**Kick-off: heavy-lift folding six-rotor drone**

Grid utilities and civil-protection services want to carry tools, insulators and relief goods to places that trucks can't reach. They buy by public tender and repair with their own staff. We will offer them a battery-electric hexacopter that folds for transport.

What it must do:
- Lift 50 kg, in calm air near sea level. The load hangs from four points on 8 mm shackles.
- On a charged battery, give full thrust of at least 1.4 times the laden take-off weight.
- Hover fully laden for at least 7 minutes, landing with a fifth of the charge left.
- Weigh no more than 32 kg ready to fly without cargo, so that two people can carry it.
- Measure no more than 2.6 m across the turning rotors, to use the customers' landing bays.
- Fold without tools and pass a van door 1.2 m wide.
- Run at 44.4 V nominal, as the customers already own chargers for that voltage.
- Fly in light rain.
- Let a technician change a damaged arm in the field with hand tools, without opening the central body.
- Stop all motors on command, by radio and at the aircraft, even if the flight controller has hung.

We plan 100 a year, in lots of about ten. Tenders are decided largely on price, so factory cost with one battery should stay under 12,000 euros. Tooling money is short: a mould must earn its cost on the number of pieces that it makes.

We are a small machine shop. We can neither lay up nor cut carbon laminate, and one fitter assembles each aircraft. Design for that fitter, and for parts that the customer can order singly.

**Design reasoning**

## What 50 kg asks of each rotor

I allow 19 kg for the aircraft and 9 kg for the battery. Take-off mass is 28 + 50 = 78 kg, or 765 N.

- Hover: 765 / 6 = 128 N a rotor.
- Thrust margin: 1.4 × 765 / 6 = 179 N a rotor. I design for 200 N.
- Hard landing, laden, at 2 g on four legs: 78 × 9.81 × 2 / 4 = 383 N a leg.

## Propeller size against span and endurance

For a given thrust, hover power falls as the propeller grows, but torque rises with its diameter. All three options keep 38 mm between tips.

| Propeller | Span | Laden hover | Hover torque | Result |
|---|---|---|---|---|
| 24 in | 1.91 m | 8.2 × 610/762 = 6.6 min | 3.4 N m | misses 7 min |
| **30 in** | 2.36 m | 8.2 min | 4.2 N m | chosen |
| 33 in | 2.59 m | about 9 min | 4.6 N m | fills the span limit, and needs a larger motor and longer arms |

The 762 mm propellers stand on a 1,600 mm motor circle.

## A direct-drive motor for 4.2 N m

The propeller takes 6.6 N m for 200 N at 5,100 rpm. Hover therefore needs 6.6 × 128/200 = 4.2 N m at about 4,070 rpm. The motor gives 4.5 N m continuously and 6.6 at its peak, without a gearbox. Torque goes with stack length, so hover alone needs 23 × 4.2/4.5 = 21.5 mm of the 23 mm stack.

Two 6901 bearings carry the shaft. The lower one takes 200 N of lift and 35 N of preload, against a static rating of 1,460 N. The cap is closed above and vented round its rim, which keeps falling rain off the windings.

Each blade pulls outward with an estimated 3.2 kN at full speed. Glass-filled nylon alone shouldn't carry that at a pivot, so each blade is moulded round a 7075 root that turns on an 8 mm pin. Rubber washers hold a folded blade by friction, and rotation straightens it.

## Folding down, so that lift shuts the hinge

| Fold | Folded size | Effect of lift |
|---|---|---|
| Sideways, 90° | rotor axes at √(204² + 596²) = 630 mm radius, 1.26 m across before motors | any play lets the arm droop and rise |
| **Downward, 78°** | about 0.87 m over opposite propeller hubs | presses the joint shut |

At 90° the six motors measure at least 2 × 630 × cos 30° + 90 = 1,181 mm across, so the sideways fold would only just pass the van door. Its hinge would also have to be clamped free of play before every flight.

The 6 mm hinge pin sits low, 13 mm under the arm's axis, and the arm socket's collar bears on the block above it. At 200 N the moment is 200 × 0.596 = 119 N m. The collar's top edge is 33 mm above the pin, so the pin carries 3.6 kN, or 64 MPa in double shear. A spring plunger locks the position and, on the ground, keeps the arm from dropping. Its hole has 0.16 mm of play, which leaves the lift to the collar.

The arm is a 30 mm carbon tube with a 2 mm wall. At the socket's mouth it sees 200 × 0.542 = 108 N m, or 94 MPa.

## A hub of two plates

A hub milled from one block would turn most of an expensive billet into chips, and carbon laminate is closed to us. The cost aim therefore decides for two laser-cut 7075 plates, 3 mm thick, with six milled hinge blocks 44 mm high between them. Each arm loads the plates with a couple of about 200 × 614/47 = 2.6 kN. Two 5 mm dowels a block take it into the bottom plate at 66 MPa in shear.

## Battery below, cargo past it

Twelve cells in series give 44.4 V; ten in parallel give 50 Ah. Six rotors take 10.8 kW at their shafts, which with losses I estimate as 292 A. Four fifths of the charge lasts 40 / 292 h = 8.2 minutes.

The pack slides on acetal rails into a box under the hub, through a hinged door. Two plugs share the current, and fingers on the shut door keep both from working out. The four cargo lugs hang from the bottom plate and pass through the box's floor, so the 490 N doesn't hang on the laminate, which only steadies the lugs when the load swings. Their 10 mm eyes take the 8 mm shackles.

Legs splayed by 19° put the skids 554 mm apart. The folded side arms hang 12 mm clear of them. Each leg is an 18 mm carbon tube with a 2 mm wall, held by a cross brace 262 mm along it from the skid. The hard landing bends it there with 383 × sin 19° × 0.262 = 33 N m, or 90 MPa.

## Materials and processes at 100 a year

Blades number 600 of each hand a year and skid sleeves 400, so I plan moulds for them. Whether each mould earns its cost isn't shown yet, and has to be worked out from its price before it is ordered. Housings number only 100, so they are printed.

| Pieces | Material | Process and what it asks |
|---|---|---|
| Hub plates | 7075-T6 | laser; flat, the lower one's dowel holes reamed |
| Hinge blocks, motor mounts, gear fittings | 6061-T6 | milled from bar |
| Arm sockets, propeller hubs, top bars, blade roots | 7075-T6 | milled |
| Motor base and cap | 6061-T6 | turned, then milled; bearing seats in one bore |
| Rotor ring; shaft | S235; stainless 303 | turned |
| Blades | PA6-GF30 | moulded round the root; draft at the eye, a land at each edge |
| Mount cover | 5052-H32 | laser, one bend |
| Box panels, tray | phenolic laminate | routed flat |
| Deck housing, camera mast and head, plug keeper | PA12 | sintered from powder |
| Skid sleeves | EPDM | moulded |
| Arms, legs, skids, braces | carbon fibre | bought as tube, cut to length; all but the legs drilled |

Also bought are stators, magnets, bearings, speed controllers, radios, plugs, fuses and packs.

## Leads that let an arm come off

Two supply leads and one signal lead run through each hinge and tube to the speed controller under the motor. Folding draws out 18 mm of loom, which lies in waves in the tube. The plugs at the motor end pass the 14 mm grommets one after another. A technician opens the mount cover, unplugs the controller, takes out the plunger and hinge pin, and draws the arm off its loom.

A separate stop unit opens all six throttle lines, on a deck button or a radio channel. The button lies inside the ring of turning propellers, where nobody can safely reach it. Before release, the stop must also be workable from outside them. The satellite receiver and compass stand on a mast, away from the heavy leads.

## Assembly order

1. Blocks, board, sockets and stop unit go on the bottom plate.
2. The box is built with its braces and hung; the lugs drop through.
3. Skids go in with their legs, and the saddles are tightened last.
4. Finished arms are pinned on and their looms fed in.
5. The top plate closes the hub, and the deck housing follows.
6. Propellers are fitted with the aircraft dead. The battery comes last, and only its door and latch follow.

The three fuses are changed through the battery door.

## Check against the brief

| Target | Verdict |
|---|---|
| 50 kg on 8 mm shackles | to be tested; hover takes 4.2 of 4.5 N m, or 4.4 at the full 32 kg |
| Thrust 1.4 × weight, charged | to be tested; calculated 1,200/765 = 1.57, or 1,200/804 = 1.49 at the full 32 kg |
| 7 min laden | to be tested; estimated 8.2, or 7.6 at the full 32 kg |
| 32 kg without cargo | to be tested; 28 kg is allowed for, without parachute, outer stop and branch fuses |
| 2.6 m span | met, 2.36 m |
| Fold without tools, 1.2 m van door | not yet met, for want of a stand; to be tested with one. The plungers are pulled by hand, and it measures 0.87 m over the hubs, but the blades must be laid in by hand |
| 44.4 V | met, 12 × 3.7 V |
| Light rain | to be tested |
| Arm change | met: the hub stays shut, and the largest plug with a lead beside it takes 8.5 + 4.6 = 13.1 mm of the 14 mm grommets |
| Independent stop | not yet met at the aircraft, for want of a safe reach; to be tested, also with the controller's supply dead, as it feeds the stop unit |
| 12,000 euros | not costed, which must be done before release; cut plates, bought tubes and printed housings serve it |
| One fitter, parts ordered singly | to be tried on the first aircraft; each glued half of a motor, each blade with its root, each leg with its glued skid tee, and each brace with its glued tees and the saddles between them, must be listed as one spare |

These weak spots remain, of which I accept only the first. The model below still lacks what the others and the stop need, and can't be released without it:

- The thrust margin falls to an estimated 1.3 on a nearly empty pack, or 1.2 at the full 32 kg.
- If one rotor fails under full load and its opposite is throttled back for balance, four give 800 N against 765 N, or against 804 N at the full 32 kg. That is no safe reserve. The aircraft must carry a rescue parachute for its laden weight, which opens only once the motors are stopped. It shares the 32 − 28 = 4 kg left with the outer stop and the branch fuses; its lowest opening height and its price have to be worked out.
- The arms are longer than the legs, so the hub must be lifted about 150 mm to fold them. A stand under the skids must carry the aircraft, up to 32 kg, meanwhile, not people's hands; its clearance from all six folded arms and their propellers has to be tested.
- The six branches have no fuses of their own. Each needs one at the board that can be changed without opening the hub and carries full thrust, yet clears a short before the leads burn or the pack's fuse blows; its rating has to be worked out.

design.py (build123d, millimetres) builds the pieces and their assembly, and ends with product, the parts list, where each made piece names the folder of its shop programs. Its other words: bodies: what moves as one, the first standing still; joins: how the copies of a body hold; joints: a tree, each at 0 in the pose drawn; stops: copies that meet at the end of a range; cables: drawn only; order: each copy with the way it comes from, and how far; show: about six seconds of the product at work; beside: lies by the product; bends: pressed aside as the other moves; carries: the load of its use; yearly: how many are made in a year; spec: the ratings, loads, sizes and flows of such a product; drives: what moves each axis; tools: tool points with their payload; balances: it walks, flies, swims or balances. Part 1 of 4:

FILE: design.py
"""Heavy-lift folding hexacopter: 1600 mm motor circle, six 8323 outrunners, 30 inch folding propellers."""

import functools
import math

from build123d import *


# ---------------------------------------------------------------- layout
ARMS = 6
MOTOR_R = 800
PROP_D = 762
ARM_Z = 490
TUBE_PLAY = 0.05  # ground tubes in their sockets
LEAD_IN = 0.5
PITCH = {3: 0.5, 4: 0.7, 5: 0.8, 6: 1, 10: 1}  # ISO metric coarse, and M10 fine
CLEAR = {3: 3.4, 4: 4.5}
M3_NUT = (3, 5.5, 2.4, 4)  # ISO 10511
TAP_RUN = 3  # drilled depth below a blind thread
SPRING_GAP = 0.7  # a DIN 137 wave washer, half compressed
RUBBER_SQUEEZE = 0.4  # of a friction washer
SET_SCREW, DOG, DOG_HOLE = (4, 6), (2.5, 2), 2.6  # ISO 4028; its dog point clocks a fitting on a jig-drilled tube
REAM_RUN = 1  # reamed depth below a dowel

# ---------------------------------------------------------------- hub
PLATE_T = 3
PLATE_HOLE, EAR_CORNER = 3.2, 1.5
BLOCK_W, BLOCK_H = 44, 44
BLOCK_IN, BLOCK_OUT = 150, 213
EAR_ROOT = 191
BELLY_Z = ARM_Z - BLOCK_H / 2 - PLATE_T
DECK_Z = ARM_Z + BLOCK_H / 2 + PLATE_T
BLOCK_SCREWS = [(x, y) for x in (158, 186, 208) for y in (-18, 18)]
BLOCK_DOWEL, BLOCK_DOWELS, PLATE_DOWEL_HOLE = (5, 10), [(157, y) for y in (-8, 8)], 5.03  # they take the arm's 2.6 kN into the bottom plate
BLOCK_DOWEL_HOLE = BLOCK_DOWEL[0] - 0.02  # the dowels hang over open holes, and only their press fit keeps them in
DECK_SLOT, DECK_SLOT_Y = (84, 22), 145
DECK_SPARE_HOLES = [(s * x, y) for s in (-1, 1) for x, y in ((106, -23), (106, 23), (131, 0))]
DECK_TIE_SLOT, DECK_TIE_SLOTS = (14, 4), [(-104, 116), (104, 116)]
SIGNAL_WAY, SIGNAL_WAY_AT, LINER, PRINT_PLAY = (16, 44), (-42, -2), (1.5, 4.5), 0.3  # the deck housing lines the plate's edge
PACK_WAY, PACK_WAYS = (38, 20), [(x, -108) for x in (-36, 36)]
SPACER_D, SPACERS = 8, [(x, y) for x in (-68, 68) for y in (-77, 61)]
BOARD_AF, BOARD_T, BOARD_LIFT = 150, 3.2, 6
BOARD_HOLE_R, BOARD_HOLE_ANGLES = 77, (30, 150, 210, 330)
BRANCH_R, BRANCH_Y, BRANCH_HOLE, BRANCH_PIN = 61, 5.45, 3.8, (3.5, 5)  # the solder pins of the arms' XT90PW sockets
BRANCH_TAB_AT, BRANCH_TAB, BRANCH_SLOT = (9.4, 9.45), (1.2, 0.4), (1.8, 1)  # their two mounting tabs, ahead of the pins and to each side
INLETS, INLET_HOLE = ((9, -36), (27, -36)), 7.5  # plus and minus of the right pack socket, 4 AWG; the left one's mirror them
TAPS, TAP_HOLE = ((56, -26), (51, -36)), 4  # plus and minus of the right payload tap, each for up to three leads of 14 AWG; mirrored on the left
FUSE, FUSES = (10.3, 38), [(-88, -26, 220), (88, -26, 320), (88, -60, 10)]  # two taps and the charging inlet: place, and bearing of the side terminal
HOLDER_THREAD, HOLDER_FLAT, HOLDER_FLANGE, HOLDER_BARREL, HOLDER_NUT = (20, 9), 9.4, (26, 4), (16, 30), (24, 3)  # panel holders, whose caps hang in the battery box
HOLDER_TAB, HOLDER_SIDE_Z, HOLDER_PLAY, FUSE_CAP, CAP_THREAD, FUSE_SINK = (6.3, 1.2, 6), 18, 0.15, (20, 12), (14, 6), 8
INLET_WAY, INLET_WAY_AT, INLET_BORE = 22, (88, -92), 12  # passes the charging plug; a slit grommet then closes it
OUTLETS = {"video": (-42, -3), "flight": (-42, 15), "reserve": (-42, 33)}
STOP_UNIT, STOP_AT, STOP_ROWS = (64, 26, 14), (0, 120), (((4,) * ARMS, 10, 6), ((4, 10, 4), 16, -6))  # the flight termination switch, in reach from the rear; ways, pitch and place of its rows of sockets
LUG_W, LUG_T, LUG_HEAD, LUG_WAIST, LUG_TAPER = 22, 6, (32, 5), 10, 12  # cargo lugs hang from the bottom plate by their heads, and reach through the box's floor
LUG_DROP, LUG_EYE, LUG_NECK, LUG_SHANK, LUG_PLAY, LUG_SCREW_Z = 16, 10, 8, 55, 0.4, 432  # eyes for 8 mm shackles
LUG_Y = 58
LEG_THREAD_L = 8.5
CLIP_BORES, CLIP_BAND, CLIP_OUT, CLIP_AT, CLIP_TURN = (10, 14), (10, 1), 14, (141, -51), 30  # strain relief of the leads that hang out, left and right

# ---------------------------------------------------------------- arm hinge (x from the hub's axis, z from the arm's)
FOLD = 78  # the side arms then hang 12 clear of the skids, and all six feet stand in one plane
FORK_GAP, FORK_BACK, FORK_R = 28, 164, 6.5
BLOCK_BORE = 22  # for the loom's grommet
PIVOT, PIVOT_D = (204, -13), 6
EAR_R = BLOCK_OUT - PIVOT[0]
LOCK, LOCK_KNOB = (197, 4), (20, 3, 12)  # the knob: across, and from where to where above the cheek
LOCK_THREAD, LOCK_THREAD_L, LOCK_COLLAR, LOCK_NECK = 10, 7.5, (12, 2.5), 9.5  # a spring plunger in the near cheek, clear of the cable way
LOCK_PIN_D, LOCK_HOLE, LOCK_REACH, LOCK_STROKE = 6.94, 7.1, 13.2, 6  # the play lets the pin drop in, and leaves the lift to the collar
BRIDGE_Z, BUFFER_X, BUFFER_T, CORNER_R = 14, 197, 4, 3.25  # the folded arm's tail stops on a buffer 30 above the pivot
RECESS, RECESS_DEPTH, RECESS_AT = (26, 16), 1.5, (195, 2)
BLANK_SCREW = (172, 0)  # closes an accessory thread
TONGUE_W, TONGUE_SLOT, TONGUE_SLOT_END, SECTOR_R, TAIL_R, HEEL = 27.5, 17, 208, 25, 34, 8.7
BELLY_EAR = 196
COLLAR_OUT, COLLAR_Z = 218, (-11, 20)
RING_D, RING_LUG, RING_OUT, SET_SCREW_X = 36, 25, 228, 223
CABLE_WAY, WAY_L, LOOM_D, GROMMET_GRIP, GROMMET_LIP = 17, 5, 14, 0.8, 2  # at both ends of the tube
SLACK_WAVES, SLACK_RISE = 4, 8  # the loom, stiffened by a braided sleeve, bows in the tube by the 18 mm that folding draws out
PIN_HEAD, PIN_R, PIN_L, PIN_THREAD, PIN_THREAD_L = (10, 4.5, 3), (PIVOT_D - 0.03) / 2, 45, 5, 9.5  # ISO 7379 shoulder screw
PIN_WASHER, NUT_WASHER = (6.4, 12, 1.6), (5.3, 10, 1)  # ISO 7089

# ---------------------------------------------------------------- tubes and slit clamps
ARM_D, ARM_WALL, SLEEVE_D, ENGAGE = 30, 2, 34, 45
SOCKET_OUT = BLOCK_OUT + ENGAGE
CLAMP_W, CLAMP_OUT, CLAMP_SCREW_OUT, CLAMP_FILLET, CLAMP_SPOT = 12, 7.5, 3.5, 5.5, 6
SLIT_W, SAW_D, SAW_OUT = 1.5, 32, 5  # the saw's axis passes SAW_OUT beyond the lug
ARM_CLAMP_SCREWS, ARM_SLIT_END = (6, 15), 14  # from the sleeve's mouth

# ---------------------------------------------------------------- motor mount (from the motor's axis and the arm's)
MOUNT_IN, MOUNT_OUT, MOUNT_W, MOUNT_LOW, MOUNT_TOP = -55, 45, 44, -20, 18
MOUNT_H = MOUNT_TOP - MOUNT_LOW
MOUNT_MOUTH, MOUNT_LUG_END, MOUNT_SET_SCREW_X = -88, -67, -49
MOUNT_SHOULDER, MOUNT_SHOULDER_R = -45, 10  # the top corners are rounded between the sleeve and the motor
MOUNT_WALL, MOUNT_ROOF, MOUNT_ROOM_IN, MOUNT_ROOM_R = 3, 6, -38, 6.5
MOUNT_VENT, MOUNT_VENTS, MOUNT_VENT_Z = (3, 9), (-30, -22, -2, 4, 16), -10
COVER_T, COVER_IN = 1.5, -52
COVER_FLOOR_SCREWS, COVER_END_SCREWS = [(-46, -16.5), (-46, 16.5)], [(-17, 15), (17, 15)]
COVER_VENT, COVER_VENTS = (18, 3), (1, -10)
PILOT_H, PILOT_BORE, PHASE_WAY = 2.7, 21, 12  # the pilot ends 0.3 short of the lower bearing
GUARD_T, GUARD_W, GUARD_LEGS = 2, 40, (14, 4)  # the rubber corner on which the folded aircraft stands
ESC, ESC_X, ESC_SOCKETS, ESC_SOCKETS_X = (64, 34, 16), 9, (10, 16, 7), -20
ESC_POST, ESC_POST_AT, ESC_PIN_L = (5, 9, 9.5), (-3, 12.5), 8  # the two supply pins point at the tube
BULLETS, BULLET_WALL, BULLET_L = (6, 5), 1.25, 16  # plus and minus don't interchange; in their sleeves they pass the loom's grommets one after the other
ARM_END_PLAY = 0.5  # the set screws place the tube, so its ends stay off their seats
ARM_IN, ARM_OUT = BLOCK_OUT + ARM_END_PLAY, MOTOR_R + MOUNT_MOUTH + ENGAGE - ARM_END_PLAY
ARM_L = ARM_OUT - ARM_IN

# ---------------------------------------------------------------- motor (z from its mounting face)
MOTOR_D, FLANGE_T = 90, 3
MOTOR_PCD, PROP_PCD = 32, 20  # four M4 and four M3
BASE_VENT_R, BASE_VENT_D = 33, 14
STATOR_D, STATOR_BORE, STATOR_Z, STATOR_H, SLOTS, POLES = 83, 44, 3.8, 23, 36, 42
STATOR_TOP = STATOR_Z + STATOR_H
YOKE_D, TOOTH_W, SHOE_T, SLOT_MOUTH, COIL_RISE = 54, 2.6, 1.5, 1.8, 2
COIL_WELL_D, COIL_GAP = 82, 0.5  # the coils' lower ends lie in a well of the base
COIL_WELL_Z = STATOR_Z - COIL_RISE - COIL_GAP
MAGNET_GAP, FINGER_W = (2.4, 1), 0.9  # the cap's spigot is a comb, whose fingers space the magnets and take their torque
PHASE_LEAD_D, PHASE_BUNDLE = 4.1, 4.8  # 11 AWG; the circle on which the three leads pass the grommet
BEARING, BEARING_Z = (12, 24, 6), (3, 21)  # 6901
INNER_RING_D, SHOULDER_BORE, SEAT_D, ABUT_D = 15.8, 21, 48, 15
BALL_ROW = (0.5, 1)  # high and wide
RACE_TOP = BEARING_Z[1] + BEARING[2]
BASE_H = RACE_TOP + 2
BEARING_SPRING = (12.2, 15.8, 1)  # as fitted; 1.6 high when free, it preloads both bearings with 35 N
ABUT_Z = RACE_TOP + BEARING_SPRING[2]
STATOR_KEY, KEY_OUT, KEY_PLAY = (3, 6), 1.5, 0.1  # a dowel in the stator's keyway
GLUE_GAP, AIR_GAP, BEARING_SEAT = 0.06, 0.5, BEARING[1] + 0.03
RING_Z, RING_BORE, SPIGOT_Z, CAP_BORE, CEILING_Z = (STATOR_Z, 27), 87.4, 24.3, 84, 30.2
CAP_RIM_Z, CAP_CROWN_Z, BOSS_D, BOSS_Z = 32.5, 33.5, 30, 42
VENTS, VENT_Z, VENT_H, VENT_SAW, VENT_SAW_R, VENT_SWEEP = 12, 27.8, 2, 12, 47, 9
SHAFT_HEAD, SHAFT_PRESS, SHAFT_PLAY, SHAFT_END = (14, 6), 0.03, 0.01, BEARING_Z[0]
SHAFT_HEAD_Z = BOSS_Z - SHAFT_HEAD[1] / 2
RETAINER = (5.3, 15, 1.2)  # DIN 9021 M5

# ---------------------------------------------------------------- propeller
BLADE_PIVOT, DOWEL, BAR_W, PROP_SCREW = 36, (8, 24), 21, 21.5
PROP_HUB_T, TOP_BAR_T, TOP_BAR_EDGE, HUB_THREAD_L = 6, 5, 1.5, 7
DOWEL_SEAT, HUB_SINK, DOWEL_SINK = DOWEL[0] + 0.1, 5, 4.1  # each pin is shut in between two blind seats
ROOT_T, ROOT_BORE, ROOT_DRAFT, EDGE_LAND, BLADE_WASHER = 11, 8.1, 1.5, 0.8, (8.4, 16, 1.6)
ROOT_BUSH, ROOT_WEB, TANG_T, TANG_END, TANG_TIP = 12, 17, 3, 32, 10  # the metal root that each blade is moulded round
TANG_KEY, TANG_KEYS = 5, (14, 23, TANG_END)  # holes that the nylon fills
BLADE_L = PROP_D / 2 - BLADE_PIVOT
BLADE_Z = BOSS_Z + PROP_HUB_T + BLADE_WASHER[2] + ROOT_T / 2
BLADE_DAMPER = (8.4, 16, 3)
DAMPER_Z = BLADE_Z + ROOT_T / 2 - RUBBER_SQUEEZE
TOP_BAR_Z = DAMPER_Z + BLADE_DAMPER[2]
BAR_SPACER = (4.2, 6.6, TOP_BAR_Z - BOSS_Z - PROP_HUB_T)  # sets the dampers' squeeze
BLADE_ROWS = [  # from the pivot, leading edge, trailing edge, pitch angle, thickness, thickest place in the chord, share of it above the chord
    (5, 8, -8, 0, 9.6, 0.5, 0.5), (12, 9.5, -9.5, 0, 9.2, 0.5, 0.5), (20, 11, -13.5, 1, 8.6, 0.45, 0.5), (34, 14.5, -23, 6, 7, 0.4, 0.52),
    (52, 20, -29, 16, 5, 0.35, 0.8), (80, 24, -30, 19, 4.8, 0.32, 0.95), (115, 26, -28, 17, 4.8, 0.3, 0.95), (155, 26, -24, 14.5, 4.7, 0.3, 0.95),
    (200, 24, -21, 12.5, 4.4, 0.3, 0.9), (245, 21, -17, 10.5, 4, 0.3, 0.9), (285, 19, -13, 9.5, 3.3, 0.32, 0.9), (315, 17, -9, 8.5, 2.7, 0.35, 0.95),
    (335, 14, -5, 8, 2, 0.4, 0.9), (BLADE_L, 10, 0, 8, 1.5, 0.45, 0.8)]  # about 48 N of thrust at 2500 rpm, and 200 N for 6.6 N m at 5100
ROTOR_POSE = (-6, 213, 7, 7, -4, -7)  # top bar, from square to its arm
BLADE_POSE = ((92, -91), (100, -79), (88, -96), (89, -94), (85, -92), (97, -88))  # from spread

# ---------------------------------------------------------------- landing gear
SKID_X, SKID_Z, SKID_D, SKID_L, GEAR_WALL = 277, 17, 20, 780, 2
LEG_Y, LEG_D, SPLAY = 92, 18, 19
BRACE_Z, BRACE_D = 265, 16
LEG_SOCKET, LEG_SOCKET_R, LEG_SOCKET_BODY, LEG_SLEEVE_D, LEG_SOCKET_L, LEG_SEAT = (32, 40), 4, 20, 24, 55, 12
LEG_SCREWS, LEG_CLAMP_SCREW, LEG_SLIT_END = [(x, y) for x in (-5, 10) for y in (-14.5, 14.5)], 7, 16
TEE_D, TEE_W, TEE_TOP, TEE_BRANCH_D, TEE_L, TEE_SEAT = 25, 26, 13, 23, 46, 12
KNEE_D, KNEE_ENDS, KNEE_TOP, KNEE_BRANCH_D, KNEE_L, KNEE_SEAT = 23, (-8, 20), 17, 21, 46, 15
KNEE_BOLT, KNEE_FLATS = 34, 20  # an upright bolt through branch and brace
SADDLE_D, SADDLE_T, SADDLE_W, SADDLE_PAD, SADDLE_SCREW, SADDLE_X = 22, 12, 30, 8, 11, 70
FOOT_L, FOOT_END, FOOT_GRIP, FOOT_EDGE, FOOT_GROOVE, FOOT_RIBS = 110, 5, 0.8, 5, (7, 2), 5
SLOPE = math.tan(math.radians(SPLAY))
LEG_TOP_X = SKID_X - (BELLY_Z - SKID_Z) * SLOPE
KNEE_X = SKID_X - (BRACE_Z - SKID_Z) * SLOPE
LEG_L = (BELLY_Z - SKID_Z) / math.cos(math.radians(SPLAY)) - LEG_SEAT - TEE_SEAT
BRACE_L = 2 * (KNEE_X - KNEE_SEAT)

# ---------------------------------------------------------------- battery box
FLOOR, FLOOR_Z, FLOOR_R = (248, 310), 281, 6
BOX_X, BOX_Y, BOX_TOP, PANEL_T, POST, POST_T = 114, 141, 440, 2, 10, 6  # inside the panels
BOX_Z = FLOOR_Z + PLATE_T
POST_X = BOX_X - POST_T / 2
POSTS = [(s * POST_X, t * (BOX_Y - POST / 2)) for s in (-1, 1) for t in (-1, 1)]
LUGS, EYE_Z = [(s * (BOX_X - LUG_T / 2), t * LUG_Y) for s in (-1, 1) for t in (-1, 1)], FLOOR_Z - LUG_DROP
POST_SIDE_HOLES, POST_FACE_HOLES = (20, 78, 141), (35, 121)
TAB_W, TAB_GAP, HANGER_L, HANGER_TOP_HOLES, HANGER_SIDE_HOLES = 120, 1, 76, (-32, 0, 32), (-16, 16)
LOUVRE, LOUVRES, LOUVRE_PITCH, LOUVRE_LEAN, LOUVRE_Z = (52, 5), 10, 22, 25, 398
DOOR_Z, DOOR_SLOT, DOOR_SLOT_Z, DOOR_NOTCH = (290, 438), (18, 3.5), 361, (12, 20)
HINGE_L, LEAF_W, LEAF_T, KNUCKLE_D, KNUCKLES, HINGE_PIN_D = 186, 20, 1.5, 6, 7, 3
KNUCKLE_LIFT = KNUCKLE_D / 2 + 0.3
HINGE_AT = (-BOX_Y - PANEL_T - KNUCKLE_D / 2, BOX_Z + KNUCKLE_LIFT)
RIVETS, RIVET_OUT, RIVET_D = (-75, 0, 75), 15, 3
LATCH_AT = (POST_X, BOX_Z + POST_FACE_HOLES[1])
LATCH_L, LATCH_DROP, LATCH_W, LATCH_HUB, LATCH_T, LATCH_LIFT = 51, 13, 6, 10, 3, 2.5
LATCH_SPRING = (3.2, 7, 0.5)  # DIN 137 M3
LATCH_PIN, LATCH_PIN_DROP, LATCH_CAM = (2, 12), 7, 17  # a half disc on the latch meets this dowel, shut and open
LATCH_PIN_HOLE = LATCH_PIN[0] - 0.01  # a press fit
DETENT, DETENT_AT = (6, 1), (-40, 6)  # a rubber dome on the door, over which the latch rides home
KEEPER_SCREW, KEEPER_BOSS, KEEPER_T = (13, -5), (8, 10), 3  # from the middle of the door's top edge
KEEPER_FINGER, KEEPER_GAP, KEEPER_REACH = (16, 14, 4), 1.5, 3.5  # wide, and high at root and tip; the shut door holds a finger under each pack plug
PACK, PACK_R = (211, 266, 80), 6
SPARE_L = 223
PACK_LEADS, PACK_LEAD_IN, PAIR_PITCH, PULL_LOOP = (67, -5), 11, 11.6, (100, 6, 25, 1.5)  # the leads leave the top of the bay; under them is a webbing handle
CHARGE_PORT_X = -66  # an XT90 sunk in the bay, on the protection board's charging path
RAIL_X, RAIL_W, RAIL_H, RAIL_FRONT, RAIL_RAMP = 45, 10, 8, -122, (14, 3)  # the pack slides in 1.7 above the door's hinge
RAIL_STOP, RAIL_HORN, RAIL_SCREWS = 134, (6, 30), (-72, 20, 112)
PACK_Y = RAIL_STOP - PACK[1] / 2
STRAP_W, STRAP_T, STRAP_X, STRAP_FRONT, STRAP_SLOT = 20, 1.2, 89, -120, (3.5, 22)  # they run lengthwise, close just behind the door, and go down behind its hinge
AERIAL_AT, AERIAL, AERIAL_STUD, AERIAL_HOLE, AERIAL_NUT, COAX_WAY = (0, 149), (9, 110), (6.35, 11), 6.5, (8, 2), 12  # the control link's dipole hangs under the box, on an SMA bulkhead
SPARE_AT, SPARE_TURN = (4, -318), -95
RADIO, RADIO_AT, RADIO_TURN, RADIO_STICKS = (142, 132, 42), (82, -98), -8, (35, 32)
RADIO_DIPOLE, RADIO_DIPOLE_AT = (2, 138), (-8, 130)

# ---------------------------------------------------------------- plugs: wide, thick, long, contact
XT60, EC5, QS10, SPLICE = (16, 8, 20, 3.5), (20, 10, 42, 5), (36, 18, 30, 10), (22, 13, 44)
XT90, SHROUD, NOSE_L, PLUG_KEY = (21, 10, 18, 4.5), 1.2, 10, 0.2  # the live half has its contacts sunk in a keyed nose
SENSE_PIN, SENSE_PINS = 1, (-4.5, -1.5, 1.5, 4.5)  # between a pack plug's poles: two for the loop that runs through both plugs, two for the pack's data
SIGNAL_PITCH, SIGNAL_PLUG, PLUG_GRIP = 1.25, (2.5, 4.15, 6), 0.04  # JST GH, pushed half in: its width beyond the row of contacts; a socket is 2 wider again; what sprung contacts give
SIGNAL_PLUGS = {4: "Signal plug", 6: "Six-way plug", 10: "Throttle plug"}
SPLICE_R, SPLICE_OUT, SPLICE_DOWN, TIE, TIE_HEAD = 6, 25.5, 175, (4.8, 1.2), (6, 8)  # tied beside a leg
SOCKET_FLANGE, SOCKET_SCREW = (66, 24, 5), 28
SOCKET_MOUTH_Z = BELLY_Z + PLATE_T + SOCKET_FLANGE[2] - QS10[2]

# ---------------------------------------------------------------- deck housing and camera mast (z from the deck)
CASE, CASE_Y, CASE_H, CASE_R, CASE_WALL, CASE_ROOF = (112, 128), -8, 42, 4, 2.5, 4
CASE_BASE_H, CASE_FLOOR, CASE_BAR, CASE_BAR_R, CASE_SINK = 12, 3, (156, 22), 8, 4
CASE_BOSS, TAPPING_PILOT, CASE_LIP = 9, 2.3, (1.5, 60, 2)
CASE_SCREWS = [(s * (CASE[0] / 2 - 5.5), CASE_Y + t * (CASE[1] / 2 - 5.5)) for s in (-1, 1) for t in (-1, 1)]
CASE_INSERT, CASE_SEAT, CASE_WELL = (3, 4, 5), 3, 6.2  # the cover is screwed down from above
BUTTON_AT, BUTTON_BOSS, BUTTON = (-68, -4), (24, 28), (12, 20, 15, 2)
BUTTON_PANEL, BUTTON_WELL, BUTTON_WAY, BUTTON_NUT = 3, 20, 16, (14, 2)  # its terminals reach through the deck
GLAND_Z, GLAND_D = 27, 12
TRAY, TRAY_T, TRAY_Y, DAMPER = (68, 102), 2, -5, (10, 8)
DAMPERS = [(x, TRAY_Y + y) for x in (-28, 28) for y in (-45, 45)]
DAMPER_WALL, DAMPER_END = 0.6, (6, 2.5)  # hollow, 0.4 N/mm each: the 94 g tray swings at 21 Hz, half the slowest rotor's rate
CONTROLLER, RECEIVER, RECEIVER_AT = (50, 82, 16), (13, 34, 9), (44, -10)
CONTROLLER_PORTS = {"pack": (4, -1, -28), "throttles": (10, -1, -14), "flight": (6, -1, 1), "reserve": (6, -1, 13), "receiver": (4, 1, -35), "GNSS": (6, 1, 27)}  # ways, side and place
VIDEO, VIDEO_Y, WHIP_AT, WHIP_L = (96, 40, 14), 29, (22, 42), 112
GPS_D, GPS_T, GPS_Z, STALK, STALK_BOSS = 47, 13, 114, (7, 5), (12, 12)
GPS_SEAT, GPS_CONE, GPS_LEAD = (20, 2), (9, 12, 14), (13, 5)  # the receiver is taped on its seat, and its lead comes down behind the stalk
ROOF_WAY, ROOF_BORE, GPS_WAY_AT, VIDEO_WAY_AT = 12, 3.2, (42, -3), (-24, VIDEO_Y)  # each way passes its lead's plug; a slit grommet then closes the open one
MAST_SIDE = [(-48, 42), (-73, 77), (-87, 113), (-101, 116), (-114, 142), (-164, 142), (-164, 128), (-138, 121), (-108, 91), (-72, 42)]
MAST_FOOT, MAST_NECK, MAST_NECK_Z, MAST_GAP, MAST_APEX = 47, 21, 127, 20, 91
MAST_RECESS, MAST_RECESS_UP = (20, 22, 4), 15  # in the sloping front, above the window
MAST_SCREWS = [(s * x, -64) for s in (-1, 1) for x in (28, 37)]
TILT_AT, TILT_POSE, TILT_R, TILT_TONGUE = (-172, 135), 45, 7, 22
TILT_WASHER = (4.3, 12, 2)
TILT_GAP = TILT_TONGUE + 2 * (TILT_WASHER[2] - RUBBER_SQUEEZE)
HEAD_W, HEAD_T, HEAD_L, HEAD_LID, HEAD_SCREW = 40, 18, 64, 3, 15.5
CAMERA, CAMERA_AT, LENS, CAMERA_WAY = (19, 19, 12), 42, (14, 8), 6  # a micro camera with its M12 lens
CAMERA_LOOP = (-10, -196, 72)  # the belly of its lead, which has slack for the whole tilt
CAMERA_PAD, PAD_SQUEEZE = (15, 9, 3), 1
LID_POST = HEAD_L - CAMERA_AT - CAMERA[1] / 2 - CAMERA_PAD[2] + PAD_SQUEEZE

DOOR_SWING, LATCH_SWING, TILT_RANGE = 119, 180, (-52, 142)
STOW_TURN = (0, 0, 90, 0, -90, 90)  # of each rotor, so that its blades pass the skids as the arm folds
BLADE_SWING = (((-215, 7), (-7, 215.5)), ((-224.5, 11), (-11, 202)), ((-211, 6), (-6, 220.5)),
               ((-213.5, 7), (-7, 217)), ((-208, 13), (-13, 216.5)), ((-221.5, 5), (-5, 211)))

BOTTOM = (Align.CENTER, Align.CENTER, Align.MIN)
X, Y, Z = Vector(1, 0, 0), Vector(0, 1, 0), Vector(0, 0, 1)


# ================================================================ shared features
def turned(point, angle):
    c, s = math.cos(math.radians(angle)), math.sin(math.radians(angle))
    return (point[0] * c - point[1] * s, point[0] * s + point[1] * c, *point[2:])


def on_circle(d, count, start=0):
    return [turned((d / 2, 0), start + k * 360 / count) for k in range(count)]


def both_sides(points):
    return [(s * x, y) for s in (-1, 1) for x, y in points]


def on_arms(points):
    return [turned(p, 360 / ARMS * k) for k in range(ARMS) for p in points]


def drill(at, way, d, depth):
    """A plain hole in the piece being built."""
    add(Solid.make_cylinder(d / 2, depth, Plane(at, z_dir=way)), mode=Mode.SUBTRACT)


def tap(at, way, d, depth):
    """A blind thread with its core hole."""
    drill(at, way, d, depth)
    drill(at, way, d - PITCH[d], depth + TAP_RUN)


def ream(at, way, d, depth):
    """A blind hole for a dowel that goes in so deep."""
    drill(at, way, d, depth + REAM_RUN)
    drill(at, way, round(d, 1) - 0.25, depth + REAM_RUN + 0.5)


def seat(at, way, d, depth):
    """A bore with a lead-in."""
    drill(at, way, d, depth)
    add(Solid.make_cone(d / 2 + LEAD_IN, d / 2, LEAD_IN, Plane(at, z_dir=way)), mode=Mode.SUBTRACT)


def lathe_profile(points):
    """A half section (radius, z), to revolve about Z."""
    with BuildSketch(Plane.XZ) as profile:
        with BuildLine():
            Polyline(points, close=True)
        make_face()
    return profile.sketch


def sleeve_outline(d, lug_w=CLAMP_W, reach=None, shoulder=0):
    """A round sleeve with a lug toward -Y, and a square shoulder toward -X if one is given."""
    reach = reach or d / 2 + CLAMP_OUT
    with BuildSketch() as outline:
        Circle(d / 2)
        Rectangle(lug_w, reach, align=(Align.CENTER, Align.MAX))
        if shoulder:
            Rectangle(shoulder, d, align=(Align.MAX, Align.CENTER))
        fillet([v for v in outline.vertices() if abs(abs(v.X) - lug_w / 2) < 0.01 and 0.01 - reach < v.Y < 0], CLAMP_FILLET)
    return outline.sketch


def slit_clamp(mouth, d, screws, slit_end):
    """Slit and M3 screw holes of a sleeve. mouth: its open end, z into the sleeve, the lug toward -y, the heads toward +x."""
    out = d / 2 + CLAMP_OUT + SAW_OUT
    with BuildSketch(Plane(mouth.origin, x_dir=mouth.z_dir, z_dir=-mouth.x_dir)) as slit:
        with Locations(((slit_end - SAW_D) / 2, -out)):
            SlotCenterToCenter(slit_end + SAW_D, SAW_D)
    extrude(slit.sketch, amount=SLIT_W / 2, both=True, mode=Mode.SUBTRACT)
    for along in screws:
        middle = mouth.from_local_coords((0, -d / 2 - CLAMP_SCREW_OUT, along))
        drill(middle, mouth.x_dir, CLEAR[3], CLAMP_W)
        drill(middle + mouth.x_dir * CLAMP_W / 2, mouth.x_dir, CLAMP_SPOT, CLAMP_W)
        drill(middle, -mouth.x_dir, 3, CLAMP_W)


def clamp_screws(mouth, d, screws):
    return [Location(Plane(mouth.from_local_coords((CLAMP_W / 2, -d / 2 - CLAMP_SCREW_OUT, along)), z_dir=mouth.x_dir)) for along in screws]


SOCKET_CLAMP = (Plane((SOCKET_OUT - PIVOT[0], 0, 0), x_dir=-Y, z_dir=-X), SLEEVE_D, ARM_CLAMP_SCREWS)
MOUNT_CLAMP = (Plane((MOUNT_MOUTH, 0, 0), x_dir=Y, z_dir=X), SLEEVE_D, ARM_CLAMP_SCREWS)
LEG_CLAMP = (Plane((0, 0, -LEG_SOCKET_L), x_dir=Y, z_dir=Z), LEG_SLEEVE_D, (LEG_CLAMP_SCREW,))
TEE_CLAMP = (Plane((0, -TEE_W / 2, 0), x_dir=-Z, z_dir=Y), TEE_D, (TEE_W / 2,))
KNEE_CLAMP = (Plane((0, KNEE_ENDS[0], 0), x_dir=-Z, z_dir=Y), KNEE_D, ((KNEE_ENDS[1] - KNEE_ENDS[0]) / 2,))
SADDLE_CLAMP = (Plane((-SADDLE_T / 2, 0, 0), x_dir=Y, z_dir=X), SADDLE_D, (SADDLE_T / 2,))


# ================================================================ hub
def hub_outline(ear_end):
    half = BLOCK_W / 2
    with BuildSketch() as outline:
        Polygon(*on_arms([(EAR_ROOT, -half), (ear_end, -half), (ear_end, half), (EAR_ROOT, half)]), align=None)
        fillet([v for v in outline.vertices() if math.hypot(v.X, v.Y) < EAR_ROOT + 3], 5)
        fillet([v for v in outline.vertices() if math.hypot(v.X, v.Y) > ear_end], EAR_CORNER)
    return outline.sketch


def signal_way(margin=0):
    with BuildSketch() as window:
        with Locations(SIGNAL_WAY_AT):
            RectangleRounded(SIGNAL_WAY[0] + 2 * margin, SIGNAL_WAY[1] + 2 * margin, 6 + margin)
    return window.sketch


def make_top_plate():
    with BuildPart() as plate:
        with BuildSketch():
            add(hub_outline(BLOCK_OUT))
            with Locations((0, -DECK_SLOT_Y), (0, DECK_SLOT_Y)):
                RectangleRounded(*DECK_SLOT, 3, mode=Mode.SUBTRACT)
            add(signal_way(LINER[0] + PRINT_PLAY), mode=Mode.SUBTRACT)
            with Locations(DECK_TIE_SLOTS):
                SlotOverall(*DECK_TIE_SLOT, mode=Mode.SUBTRACT)
        extrude(amount=PLATE_T)
        with Locations(on_arms(BLOCK_SCREWS) + SPACERS + DECK_SPARE_HOLES):
            Hole(PLATE_HOLE / 2)
        with Locations(BUTTON_AT):
            Hole(BUTTON_WAY / 2)
    return plate.part


LEG_CORNERS = [(s, t) for s in (1, -1) for t in (-1, 1)]
LEG_HOLES = [(s * (LEG_TOP_X + x), t * LEG_Y + y) for s, t in LEG_CORNERS for x, y in LEG_SCREWS]
HANGER_HOLES = [(s * (BOX_X - POST / 2), y) for s in (-1, 1) for y in HANGER_TOP_HOLES]
SOCKET_HOLES = [(x + s * SOCKET_SCREW, y) for x, y in PACK_WAYS for s in (-1, 1)]
BOARD_HOLES = [turned((BOARD_HOLE_R, 0), a) for a in BOARD_HOLE_ANGLES]
CLIP_HOLES = both_sides([CLIP_AT])


def holder_neck(play=0):
    """A flat keeps the fuse holder from turning with its cap."""
    with BuildSketch() as neck:
        Circle(HOLDER_THREAD[0] / 2 + play)
        with Locations((-HOLDER_FLAT - play, 0)):
            Rectangle(HOLDER_THREAD[0], HOLDER_THREAD[0], align=(Align.MAX, Align.CENTER), mode=Mode.SUBTRACT)
    return neck.sketch


def make_bottom_plate():
    neck = holder_neck(HOLDER_PLAY)
    with BuildPart() as plate:
        with BuildSketch():
            add(hub_outline(BELLY_EAR))
            with Locations(PACK_WAYS):
                RectangleRounded(*PACK_WAY, 5, mode=Mode.SUBTRACT)
            with Locations(LUGS):
                RectangleRounded(LUG_T + LUG_PLAY, LUG_W + LUG_PLAY, LUG_PLAY, mode=Mode.SUBTRACT)
            with Locations([Location((x, y), bearing) for x, y, bearing in FUSES]):
                add(neck, mode=Mode.SUBTRACT)
        extrude(amount=PLATE_T)
        with Locations(on_arms(BLOCK_SCREWS[:4]) + SPACERS + HANGER_HOLES + SOCKET_HOLES + BOARD_HOLES + CLIP_HOLES):
            Hole(PLATE_HOLE / 2)
        with Locations(on_arms(BLOCK_DOWELS)):
            Hole(PLATE_DOWEL_HOLE / 2)
        with Locations(LEG_HOLES):
            Hole(CLEAR[4] / 2)
        with Locations(AERIAL_AT):
            Hole(COAX_WAY / 2)
        with Locations(INLET_WAY_AT):
            Hole(INLET_WAY / 2)
    return plate.part


def make_hub_spacer():
    with BuildPart() as spacer:
        Cylinder(SPACER_D / 2, BLOCK_H, align=BOTTOM)
        chamfer(spacer.edges().filter_by(GeomType.CIRCLE), LEAD_IN)
        tap((0, 0, 0), Z, 3, 8)
        tap((0, 0, BLOCK_H), -Z, 3, 8)
    return spacer.part


def make_power_board():
    with BuildPart() as board:
        with BuildSketch():
            RegularPolygon(BOARD_AF / 2, ARMS, major_radius=False, rotation=30)
            with PolarLocations(BRANCH_R + BRANCH_TAB_AT[0], ARMS):
                with GridLocations(0, 2 * BRANCH_TAB_AT[1], 1, 2):
                    SlotOverall(*BRANCH_SLOT, mode=Mode.SUBTRACT)
        extrude(amount=BOARD_T)
        with Locations(BOARD_HOLES):
            Hole(PLATE_HOLE / 2)
        with Locations(on_arms([(BRANCH_R, -BRANCH_Y), (BRANCH_R, BRANCH_Y)])):
            Hole(BRANCH_HOLE / 2)
        with Locations(both_sides(INLETS)):
            Hole(INLET_HOLE / 2)
        with Locations(both_sides(TAPS)):
            Hole(TAP_HOLE / 2)
    return board.part


LUG_TOP = BELLY_Z + PLATE_T


def make_cargo_lug():
    """Drawn flat; its head's underside lies on y = 0."""
    eye, wide, waist = EYE_Z - LUG_TOP, LUG_W / 2, LUG_WAIST / 2
    side = [(LUG_HEAD[0] / 2, LUG_HEAD[1]), (LUG_HEAD[0] / 2, 0), (wide, 0), (wide, -LUG_NECK), (waist, -LUG_NECK - LUG_TAPER),
            (waist, eye + LUG_SHANK + LUG_TAPER), (wide, eye + LUG_SHANK), (wide, eye)]
    with BuildPart() as lug:
        with BuildSketch() as outline:
            Polygon(*side[::-1], *[(-x, y) for x, y in side], align=None)
            fillet(outline.vertices().group_by(Axis.Y)[-1], 2)
            with Locations((0, eye)):
                Circle(wide)
                Circle(LUG_EYE / 2, mode=Mode.SUBTRACT)
        extrude(amount=LUG_T)
        drill((0, LUG_SCREW_Z - LUG_TOP, 0), Z, 3, LUG_T)
    return lug.part


# ================================================================ arm hinge: both pieces have their origin on the arm's axis, above the pivot
def from_pivot(x, z=0):
    return (x - PIVOT[0], z)


LOCK_ARM = (LOCK[0] - PIVOT[0], LOCK[1] - PIVOT[1])
LOCK_HOLES = [(x, PIVOT[1] + z) for x, z in (LOCK_ARM, turned(LOCK_ARM, FOLD))]  # in the tongue: for flight, and folded


def fork_window(start):
    """The opening in the block's top, from start to the bridge."""
    end = from_pivot(BUFFER_X + BUFFER_T)[0]
    with BuildSketch() as window:
        with Locations((start, 0)):
            Rectangle(end - start, FORK_GAP, align=(Align.MIN, Align.CENTER))
        fillet(window.vertices().group_by(Axis.X)[-1], CORNER_R)
    return window.sketch


def make_hinge_block():
    back, front, fork, half = from_pivot(BLOCK_IN)[0], from_pivot(BLOCK_OUT)[0], from_pivot(FORK_BACK)[0], BLOCK_W / 2
    lock_x, lock_z = LOCK_HOLES[0]
    with BuildPart() as block:
        with BuildSketch(Plane.XZ) as side:
            with Locations((back, 0)):
                Rectangle(front - back, BLOCK_H, align=(Align.MIN, Align.CENTER))
            fillet(side.vertices().sort_by_distance((front, -BLOCK_H / 2))[0], EAR_R)
        extrude(amount=half, both=True)
        with BuildSketch(Plane.XY.offset(BRIDGE_Z)):
            with Locations((fork, 0)):
                RectangleRounded(-2 * fork, FORK_GAP, FORK_R, align=(Align.MIN, Align.CENTER))
        extrude(amount=-BLOCK_H, mode=Mode.SUBTRACT)
        window = fork_window(fork)
        with BuildSketch(Plane.XY.offset(BRIDGE_Z)) as top:
            add(window)
            fillet(top.vertices().group_by(Axis.X)[0], FORK_R)
        extrude(amount=BLOCK_H, mode=Mode.SUBTRACT)
        with BuildSketch(Plane.XZ.offset(-half)):
            with Locations(from_pivot(*RECESS_AT)):
                SlotOverall(*RECESS)
        extrude(amount=RECESS_DEPTH, mode=Mode.SUBTRACT)
        seat((back, 0, 0), X, BLOCK_BORE, fork - back + FORK_R)
        drill((0, -half, PIVOT[1]), Y, PIVOT_D, BLOCK_W)
        drill((lock_x, -half, lock_z), Y, LOCK_THREAD, half)
        drill((from_pivot(BLANK_SCREW[0])[0], -half, BLANK_SCREW[1]), Y, 3, half)
        for x, y in BLOCK_SCREWS:
            tap((from_pivot(x)[0], y, BLOCK_H / 2), -Z, 3, 8)
        for x, y in BLOCK_SCREWS[:4]:
            tap((from_pivot(x)[0], y, -BLOCK_H / 2), Z, 3, 8)
        for x, y in BLOCK_DOWELS:
            ream((from_pivot(x)[0], y, -BLOCK_H / 2), Z, BLOCK_DOWEL_HOLE, BLOCK_DOWEL[1] - PLATE_T)
    return block.part


def make_fold_buffer():
    window = fork_window(from_pivot(BUFFER_X)[0])
    with BuildPart() as buffer:
        with BuildSketch(Plane.XY.offset(BRIDGE_Z)):
            add(window)
        extrude(amount=BLOCK_H / 2 - BRIDGE_Z)
    return buffer.part


def across_arm(x):
    return Plane((x, 0, 0), x_dir=Y, z_dir=X)

def make_arm_socket():
    face, collar, ring, mouth = (from_pivot(x)[0] for x in (BLOCK_OUT, COLLAR_OUT, RING_OUT, SOCKET_OUT))
    heel, stop = PIVOT[1] - HEEL, from_pivot(BUFFER_X)[0]
    with BuildPart() as socket:
        with BuildSketch(Plane.XZ) as tongue:  # a sector with both lock holes, and the tail that meets the buffer
            with Locations(Location(from_pivot(*PIVOT), FOLD)):
                Circle(TAIL_R)
                with Locations((stop, 0)):
                    Rectangle(2 * TAIL_R, 2 * TAIL_R, align=(Align.MIN, Align.CENTER), mode=Mode.SUBTRACT)
                Circle(SECTOR_R)
            with Locations((0, heel)):
                Rectangle(collar, HEEL + SECTOR_R, align=Align.MIN)
            with Locations((collar, heel)):
                Rectangle(2 * TAIL_R, 2 * TAIL_R, align=(Align.MAX, Align.MIN), mode=Mode.INTERSECT)
            fillet(tongue.vertices().sort_by_distance((-SECTOR_R, PIVOT[1]))[0], CORNER_R)
        extrude(amount=TONGUE_W / 2, both=True)
        with BuildSketch(across_arm(face)):  # the collar, which takes the lift
            with Locations((0, COLLAR_Z[0])):
                Rectangle(BLOCK_W, COLLAR_Z[1] - COLLAR_Z[0], align=(Align.CENTER, Align.MIN))
        extrude(amount=collar - face)
        extrude(across_arm(collar) * sleeve_outline(RING_D, TONGUE_W, RING_LUG), amount=ring - collar)
        extrude(across_arm(ring) * sleeve_outline(SLEEVE_D), amount=mouth - ring)
        with Locations((from_pivot(TONGUE_SLOT_END)[0], 0, 0)):
            Box(BLOCK_W, TONGUE_SLOT, 2 * BLOCK_H, align=(Align.MAX, Align.CENTER, Align.CENTER), mode=Mode.SUBTRACT)
        seat((mouth, 0, 0), -X, ARM_D, ENGAGE)
        drill((face, 0, 0), -X, CABLE_WAY, ARM_D)
        drill((0, -BLOCK_W / 2, PIVOT[1]), Y, PIVOT_D, BLOCK_W)
        for x, z in LOCK_HOLES:
            drill((x, 0, z), -Y, LOCK_HOLE, TONGUE_W)
        drill((from_pivot(SET_SCREW_X)[0], 0, 0), -Y, SET_SCREW[0], RING_D)
        slit_clamp(*SOCKET_CLAMP, ARM_SLIT_END)
    return socket.part


def make_lock_body():
    """The plunger's fixed part; its collar stands on z = 0."""
    with BuildPart() as body:
        with BuildSketch():
            RegularPolygon(LOCK_COLLAR[0] / 2, 6, major_radius=False)
        extrude(amount=LOCK_COLLAR[1])
        with Locations((0, 0, -LOCK_THREAD_L)):
            Cylinder(LOCK_THREAD / 2, LOCK_THREAD_L + LOCK_NECK, align=BOTTOM)
        Hole(LOCK_PIN_D / 2 + 0.02)
    return body.part


def make_lock_pin():
    (across, low, high), r, hollow = LOCK_KNOB, LOCK_PIN_D / 2, LOCK_THREAD / 2 + 0.2
    return round_part([(0, -LOCK_REACH), (r - LEAD_IN, -LOCK_REACH), (r, LEAD_IN - LOCK_REACH), (r, LOCK_NECK), (hollow, LOCK_NECK), (hollow, low),
                       (across / 2 - 3, low), (across / 2, high - 4), (across / 2, high - 1), (across / 2 - 1, high), (0, high)])


# ================================================================ motor mount
MOUNT_FLOOR, MOUNT_END = MOUNT_LOW + COVER_T, MOUNT_OUT - COVER_T
MOTOR_HOLES, PROP_HOLES = on_circle(MOTOR_PCD, 4, 45), on_circle(PROP_PCD, 4, 45)


def make_motor_mount():
    top = MOUNT_TOP
    with BuildPart() as mount:
        with BuildSketch(Plane.XZ) as side:
            with Locations((MOUNT_IN, MOUNT_FLOOR)):
                Rectangle(MOUNT_END - MOUNT_IN, top - MOUNT_FLOOR, align=Align.MIN)
            chamfer(side.vertices().group_by(Axis.X)[-1].sort_by(Axis.Y)[0], COVER_T)  # clears the cover's bend
        extrude(amount=MOUNT_W / 2, both=True)
        with BuildSketch(across_arm(MOUNT_IN)) as corners:
            with Locations((0, top)):
                Rectangle(MOUNT_W, MOUNT_SHOULDER_R, align=(Align.CENTER, Align.MAX))
                RectangleRounded(MOUNT_W, MOUNT_H, MOUNT_SHOULDER_R, align=(Align.CENTER, Align.MAX), mode=Mode.SUBTRACT)
        extrude(corners.sketch, amount=MOUNT_SHOULDER - MOUNT_IN, mode=Mode.SUBTRACT)
        extrude(across_arm(MOUNT_MOUTH) * sleeve_outline(SLEEVE_D), amount=MOUNT_IN - MOUNT_MOUTH)
        with Locations((MOUNT_LUG_END, 0, MOUNT_FLOOR)):
            Box(MOUNT_IN - MOUNT_LUG_END, MOUNT_W, CLAMP_OUT, align=(Align.MIN, Align.CENTER, Align.MAX), mode=Mode.SUBTRACT)
        with Locations((0, 0, top)):
            Cylinder(BEARING[1] / 2 - TUBE_PLAY, PILOT_H, align=BOTTOM)
        with BuildSketch(Plane.XY.offset(top - MOUNT_ROOF)):
            with Locations((MOUNT_ROOM_IN, 0)):
                RectangleRounded(3 * MOUNT_OUT, MOUNT_W - 2 * MOUNT_WALL, MOUNT_ROOM_R, align=(Align.MIN, Align.CENTER))
        extrude(amount=-MOUNT_H, mode=Mode.SUBTRACT)
        with BuildSketch(Plane.XZ):
            with Locations([(x, MOUNT_VENT_Z) for x in MOUNT_VENTS]):
                SlotOverall(MOUNT_VENT[1], MOUNT_VENT[0], rotation=90)
        extrude(amount=MOUNT_W, both=True, mode=Mode.SUBTRACT)
        seat((MOUNT_MOUTH, 0, 0), X, ARM_D, ENGAGE)
        drill((MOUNT_MOUTH, 0, 0), X, CABLE_WAY, -MOUNT_MOUTH)
        drill((MOUNT_SET_SCREW_X, 0, 0), -Y, SET_SCREW[0], MOUNT_W)
        drill((0, 0, 0), Z, PILOT_BORE, MOUNT_H)
        drill((BASE_VENT_R, 0, 0), Z, PHASE_WAY, MOUNT_H)
        for x, y in MOTOR_HOLES:
            drill((x, y, 0), Z, CLEAR[4], MOUNT_H)
        for x, y in COVER_FLOOR_SCREWS:
            tap((x, y, MOUNT_FLOOR), Z, 3, 6)
        for y, z in COVER_END_SCREWS:
            tap((MOUNT_END, y, z), -X, 3, 6)
        slit_clamp(*MOUNT_CLAMP, ARM_SLIT_END)
    return mount.part


def make_mount_cover():
    low, top = MOUNT_LOW, MOUNT_TOP
    with BuildPart() as cover:
        with BuildSketch(Plane.XZ) as side:
            Polygon((COVER_IN, low), (MOUNT_OUT, low), (MOUNT_OUT, top), (MOUNT_END, top), (MOUNT_END, MOUNT_FLOOR), (COVER_IN, MOUNT_FLOOR), align=None)
            fillet(side.vertices().sort_by_distance((MOUNT_END, MOUNT_FLOOR))[0], COVER_T)
            fillet(side.vertices().sort_by_distance((MOUNT_OUT, low))[0], 2 * COVER_T)
        extrude(amount=MOUNT_W / 2, both=True)
        with BuildSketch(across_arm(MOUNT_END)):
            with Locations([(0, z) for z in COVER_VENTS]):
                SlotOverall(*COVER_VENT)
            with Locations(COVER_END_SCREWS):
                Circle(PLATE_HOLE / 2)
        extrude(amount=COVER_T, mode=Mode.SUBTRACT)
        for x, y in COVER_FLOOR_SCREWS:
            drill((x, y, low), Z, CLEAR[3], COVER_T)
    return cover.part


def make_mount_guard():
    start, end, out, low = MOUNT_OUT - GUARD_LEGS[0], MOUNT_LOW + GUARD_LEGS[1], MOUNT_OUT + GUARD_T, MOUNT_LOW - GUARD_T
    with BuildPart() as guard:
        with BuildSketch(Plane.XZ) as side:
            Polygon((start, low), (out, low), (out, end), (MOUNT_OUT, end), (MOUNT_OUT, MOUNT_LOW), (start, MOUNT_LOW), align=None)
            fillet(side.vertices().sort_by_distance((MOUNT_OUT, MOUNT_LOW))[0], 2 * COVER_T)
            fillet(side.vertices().sort_by_distance((out, low))[0], 2 * COVER_T)
        extrude(amount=GUARD_W / 2, both=True)
    return guard.part


# ================================================================ motor
KEY_AT = (-(STATOR_BORE - GLUE_GAP) / 2, 0, STATOR_Z + STATOR_H / 2)
BASE_PROFILE = [(MOTOR_D / 2 - LEAD_IN, 0), (MOTOR_D / 2, LEAD_IN), (MOTOR_D / 2, FLANGE_T), (SEAT_D / 2, FLANGE_T), (SEAT_D / 2, STATOR_Z),
                ((STATOR_BORE - GLUE_GAP) / 2, STATOR_Z), ((STATOR_BORE - GLUE_GAP) / 2, BASE_H - 1), ((STATOR_BORE - GLUE_GAP) / 2 - 1, BASE_H)]


def make_motor_base():
    with BuildPart() as base:
        revolve(lathe_profile([(SHOULDER_BORE / 2, 0), *BASE_PROFILE, (SHOULDER_BORE / 2, BASE_H)]), Axis.Z)
        seat((0, 0, 0), Z, BEARING_SEAT, RACE_TOP)
        with BuildSketch(Plane.XY.offset(COIL_WELL_Z)):
            Circle(COIL_WELL_D / 2)
            Circle(SEAT_D / 2, mode=Mode.SUBTRACT)
        extrude(amount=FLANGE_T - COIL_WELL_Z, mode=Mode.SUBTRACT)
        with PolarLocations(BASE_VENT_R, 6):
            Hole(BASE_VENT_D / 2)
        for x, y in MOTOR_HOLES:
            tap((x, y, 0), Z, 4, 8)
        ream(KEY_AT, X, STATOR_KEY[0], STATOR_KEY[1] - KEY_OUT)
    return base.part


SPIGOT_R = (RING_BORE - GLUE_GAP) / 2
CAP_PROFILE = [(SPIGOT_R - 0.3, SPIGOT_Z), (SPIGOT_R, SPIGOT_Z + 0.3), (SPIGOT_R, RING_Z[1]), (MOTOR_D / 2, RING_Z[1]), (MOTOR_D / 2, CAP_RIM_Z - 1),
               (MOTOR_D / 2 - 1, CAP_RIM_Z), (BOSS_D / 2, CAP_CROWN_Z), (BOSS_D / 2, BOSS_Z - LEAD_IN), (BOSS_D / 2 - LEAD_IN, BOSS_Z)]


def make_rotor_cap():
    with BuildPart() as cap:
        revolve(lathe_profile([(0, ABUT_Z), (ABUT_D / 2, ABUT_Z), (ABUT_D / 2, CEILING_Z), (CAP_BORE / 2, CEILING_Z), (CAP_BORE / 2, SPIGOT_Z), *CAP_PROFILE, (0, BOSS_Z)]), Axis.Z)
        drill((0, 0, BOSS_Z), -Z, BEARING[0], BOSS_Z)
        drill((0, 0, SHAFT_HEAD_Z), Z, SHAFT_HEAD[0], BOSS_Z)
        with BuildSketch(Plane.XY.offset(SPIGOT_Z)):  # the magnets' pockets
            Circle(MOTOR_D / 2)
            with PolarLocations(SPIGOT_R, POLES):
                Rectangle(MOTOR_D - CAP_BORE, FINGER_W, mode=Mode.SUBTRACT)
        extrude(amount=STATOR_TOP - SPIGOT_Z, mode=Mode.SUBTRACT)
        with BuildSketch(Plane.XY.offset(VENT_Z)):
            with BuildLine():
                path = CenterArc((0, 0), VENT_SAW_R, -VENT_SWEEP / 2, VENT_SWEEP)
            vent = SlotArc(path, VENT_SAW, mode=Mode.PRIVATE)
            with PolarLocations(0, VENTS):
                add(vent)
        extrude(amount=VENT_H, mode=Mode.SUBTRACT)
        for x, y in PROP_HOLES:
            tap((x, y, BOSS_Z), -Z, 3, HUB_THREAD_L)
    return cap.part


def make_rotor_ring():
    with BuildPart() as ring:
        with BuildSketch(Plane.XY.offset(RING_Z[0])):
            Circle(MOTOR_D / 2)
            Circle(RING_BORE / 2, mode=Mode.SUBTRACT)
        extrude(amount=RING_Z[1] - RING_Z[0])
    return ring.part


JOURNAL_R, SHAFT_SEAT_R, SHAFT_HEAD_R = (BEARING[0] - SHAFT_PLAY) / 2, (BEARING[0] + SHAFT_PRESS) / 2, (SHAFT_HEAD[0] - TUBE_PLAY) / 2
SHAFT_TOP = SHAFT_HEAD_Z + SHAFT_HEAD[1]
SHAFT_PROFILE = [(JOURNAL_R - LEAD_IN, SHAFT_END), (JOURNAL_R, SHAFT_END + LEAD_IN), (JOURNAL_R, ABUT_Z), (SHAFT_SEAT_R, ABUT_Z + 1), (SHAFT_SEAT_R, SHAFT_HEAD_Z),
                 (SHAFT_HEAD_R, SHAFT_HEAD_Z), (SHAFT_HEAD_R, SHAFT_TOP - LEAD_IN), (SHAFT_HEAD_R - LEAD_IN, SHAFT_TOP)]


def make_motor_shaft():
    with BuildPart() as shaft:
        revolve(lathe_profile([(0, SHAFT_END), *SHAFT_PROFILE, (0, SHAFT_TOP)]), Axis.Z)
        tap((0, 0, SHAFT_END), Z, 5, 11)
    return shaft.part


RACE_GAP = BEARING_Z[1] - BEARING_Z[0] - BEARING[2]
OUTER_SPACER = (SHOULDER_BORE, BEARING[1] - 0.1, RACE_GAP)  # the lift goes from the shaft's washer through the lower bearing and this spacer to the base's lip


def make_outer_spacer():
    return washer(*OUTER_SPACER)


def make_stator():
    with BuildPart() as core:
        with BuildSketch(Plane.XY.offset(STATOR_Z)):
            Circle(STATOR_D / 2)
            Circle(STATOR_D / 2 - SHOE_T, mode=Mode.SUBTRACT)
            with PolarLocations(STATOR_D / 2, SLOTS, 180 / SLOTS):
                Rectangle(4 * SHOE_T, SLOT_MOUTH, mode=Mode.SUBTRACT)
            with PolarLocations(STATOR_D / 2 - SHOE_T / 2, SLOTS):
                Rectangle((STATOR_D - STATOR_BORE) / 2, TOOTH_W, align=(Align.MAX, Align.CENTER))
            Circle(YOKE_D / 2)
            Circle(STATOR_BORE / 2, mode=Mode.SUBTRACT)
            Rectangle(STATOR_BORE / 2 + KEY_OUT + 3 * KEY_PLAY, STATOR_KEY[0] + KEY_PLAY, align=(Align.MAX, Align.CENTER), mode=Mode.SUBTRACT)
        extrude(amount=STATOR_H)
    return core.part


def make_winding():
    inner, outer, low = YOKE_D / 2 + 0.5, STATOR_D / 2 - SHOE_T - 0.5, STATOR_Z - COIL_RISE
    half = math.tan(math.radians(180 / SLOTS))
    with BuildPart() as winding:
        with BuildSketch(Plane.XY.offset(low)):
            with PolarLocations(0, SLOTS):
                Polygon(*[(r, s * (r * half - 0.3)) for r, s in ((inner, -1), (outer, -1), (outer, 1), (inner, 1))], align=None)
        extrude(amount=STATOR_H + 2 * COIL_RISE)
        with BuildSketch(Plane.XY.offset(STATOR_Z)):
            with PolarLocations(STATOR_D / 2, SLOTS):
                Rectangle(STATOR_D / 2 - STATOR_BORE / 2, TOOTH_W, align=(Align.MAX, Align.CENTER))
        extrude(amount=STATOR_H, mode=Mode.SUBTRACT)
        with BuildSketch(Plane.XY.offset(low)):  # the phase links
            Circle(inner + 1)
            Circle(inner - 2, mode=Mode.SUBTRACT)
        extrude(amount=COIL_RISE - 0.5)
    return winding.part


def make_magnets():
    with BuildPart() as magnets:
        with BuildSketch(Plane.XY.offset(STATOR_Z)):
            Circle(SPIGOT_R)
            Circle(STATOR_D / 2 + AIR_GAP, mode=Mode.SUBTRACT)
            with PolarLocations(STATOR_D / 2 + AIR_GAP, POLES):
                Rectangle(*MAGNET_GAP, mode=Mode.SUBTRACT)
        extrude(amount=STATOR_H)
        with BuildSketch(Plane.XY.offset(SPIGOT_Z)):  # where the cap's fingers stand
            with PolarLocations(SPIGOT_R, POLES):
                Rectangle(*MAGNET_GAP)
        extrude(amount=STATOR_TOP - SPIGOT_Z, mode=Mode.SUBTRACT)
    return magnets.part


# ================================================================ propeller
def make_propeller_hub():
    with BuildPart() as hub:
        with BuildSketch() as outline:
            SlotCenterToCenter(2 * BLADE_PIVOT, BAR_W, rotation=90)
            Circle(BOSS_D / 2)
            fillet([v for v in outline.vertices() if abs(v.Y) < BOSS_D / 2 and abs(abs(v.X) - BAR_W / 2) < 0.01], CLAMP_FILLET)
        extrude(amount=PROP_HUB_T)
        Hole(SHAFT_HEAD[0] / 2)
        with Locations(PROP_HOLES):
            Hole(PLATE_HOLE / 2)
        for side in (-1, 1):
            seat((0, side * BLADE_PIVOT, PROP_HUB_T), -Z, DOWEL_SEAT, HUB_SINK)
            drill((0, side * PROP_SCREW, 0), Z, 4, PROP_HUB_T)
    return hub.part


def make_top_bar():
    with BuildPart() as bar:
        with BuildSketch():
            SlotCenterToCenter(2 * BLADE_PIVOT, BAR_W, rotation=90)
        extrude(amount=TOP_BAR_T)
        chamfer(bar.edges().group_by(Axis.Z)[-1], TOP_BAR_EDGE)
        for side in (-1, 1):
            seat((0, side * BLADE_PIVOT, 0), Z, DOWEL_SEAT, DOWEL_SINK)
            drill((0, side * PROP_SCREW, 0), Z, CLEAR[4], TOP_BAR_T)
    return bar.part


def make_bar_spacer():
    return washer(*BAR_SPACER)


def blade_section(x, lead, trail, angle, thick, crown, upper_share, hand):
    """A cambered section, with a narrow land at each edge for the mould's parting line."""
    slope = math.tan(math.radians(angle))
    places = [(1 - math.cos(math.pi * k / 8)) / 2 for k in range(9)]
    fullness = [abs(math.sin(math.pi * u ** (math.log(0.5) / math.log(crown)))) ** (1.8 - 2.2 * crown) if 0 < u < 1 else 0 for u in places]
    chord = [lead + (trail - lead) * u for u in places]
    upper, lower = ([Vector(x, hand * y, y * slope + side * (EDGE_LAND / 2 + share * (thick - EDGE_LAND) * f)) for y, f in zip(chord, fullness)]
                    for side, share in ((1, upper_share), (-1, 1 - upper_share)))
    steps = list(range(len(places)))
    return Wire([Edge.make_spline(upper, parameters=steps), Edge.make_line(upper[-1], lower[-1]),
                 Edge.make_spline(lower[::-1], parameters=steps), Edge.make_line(lower[0], upper[0])])
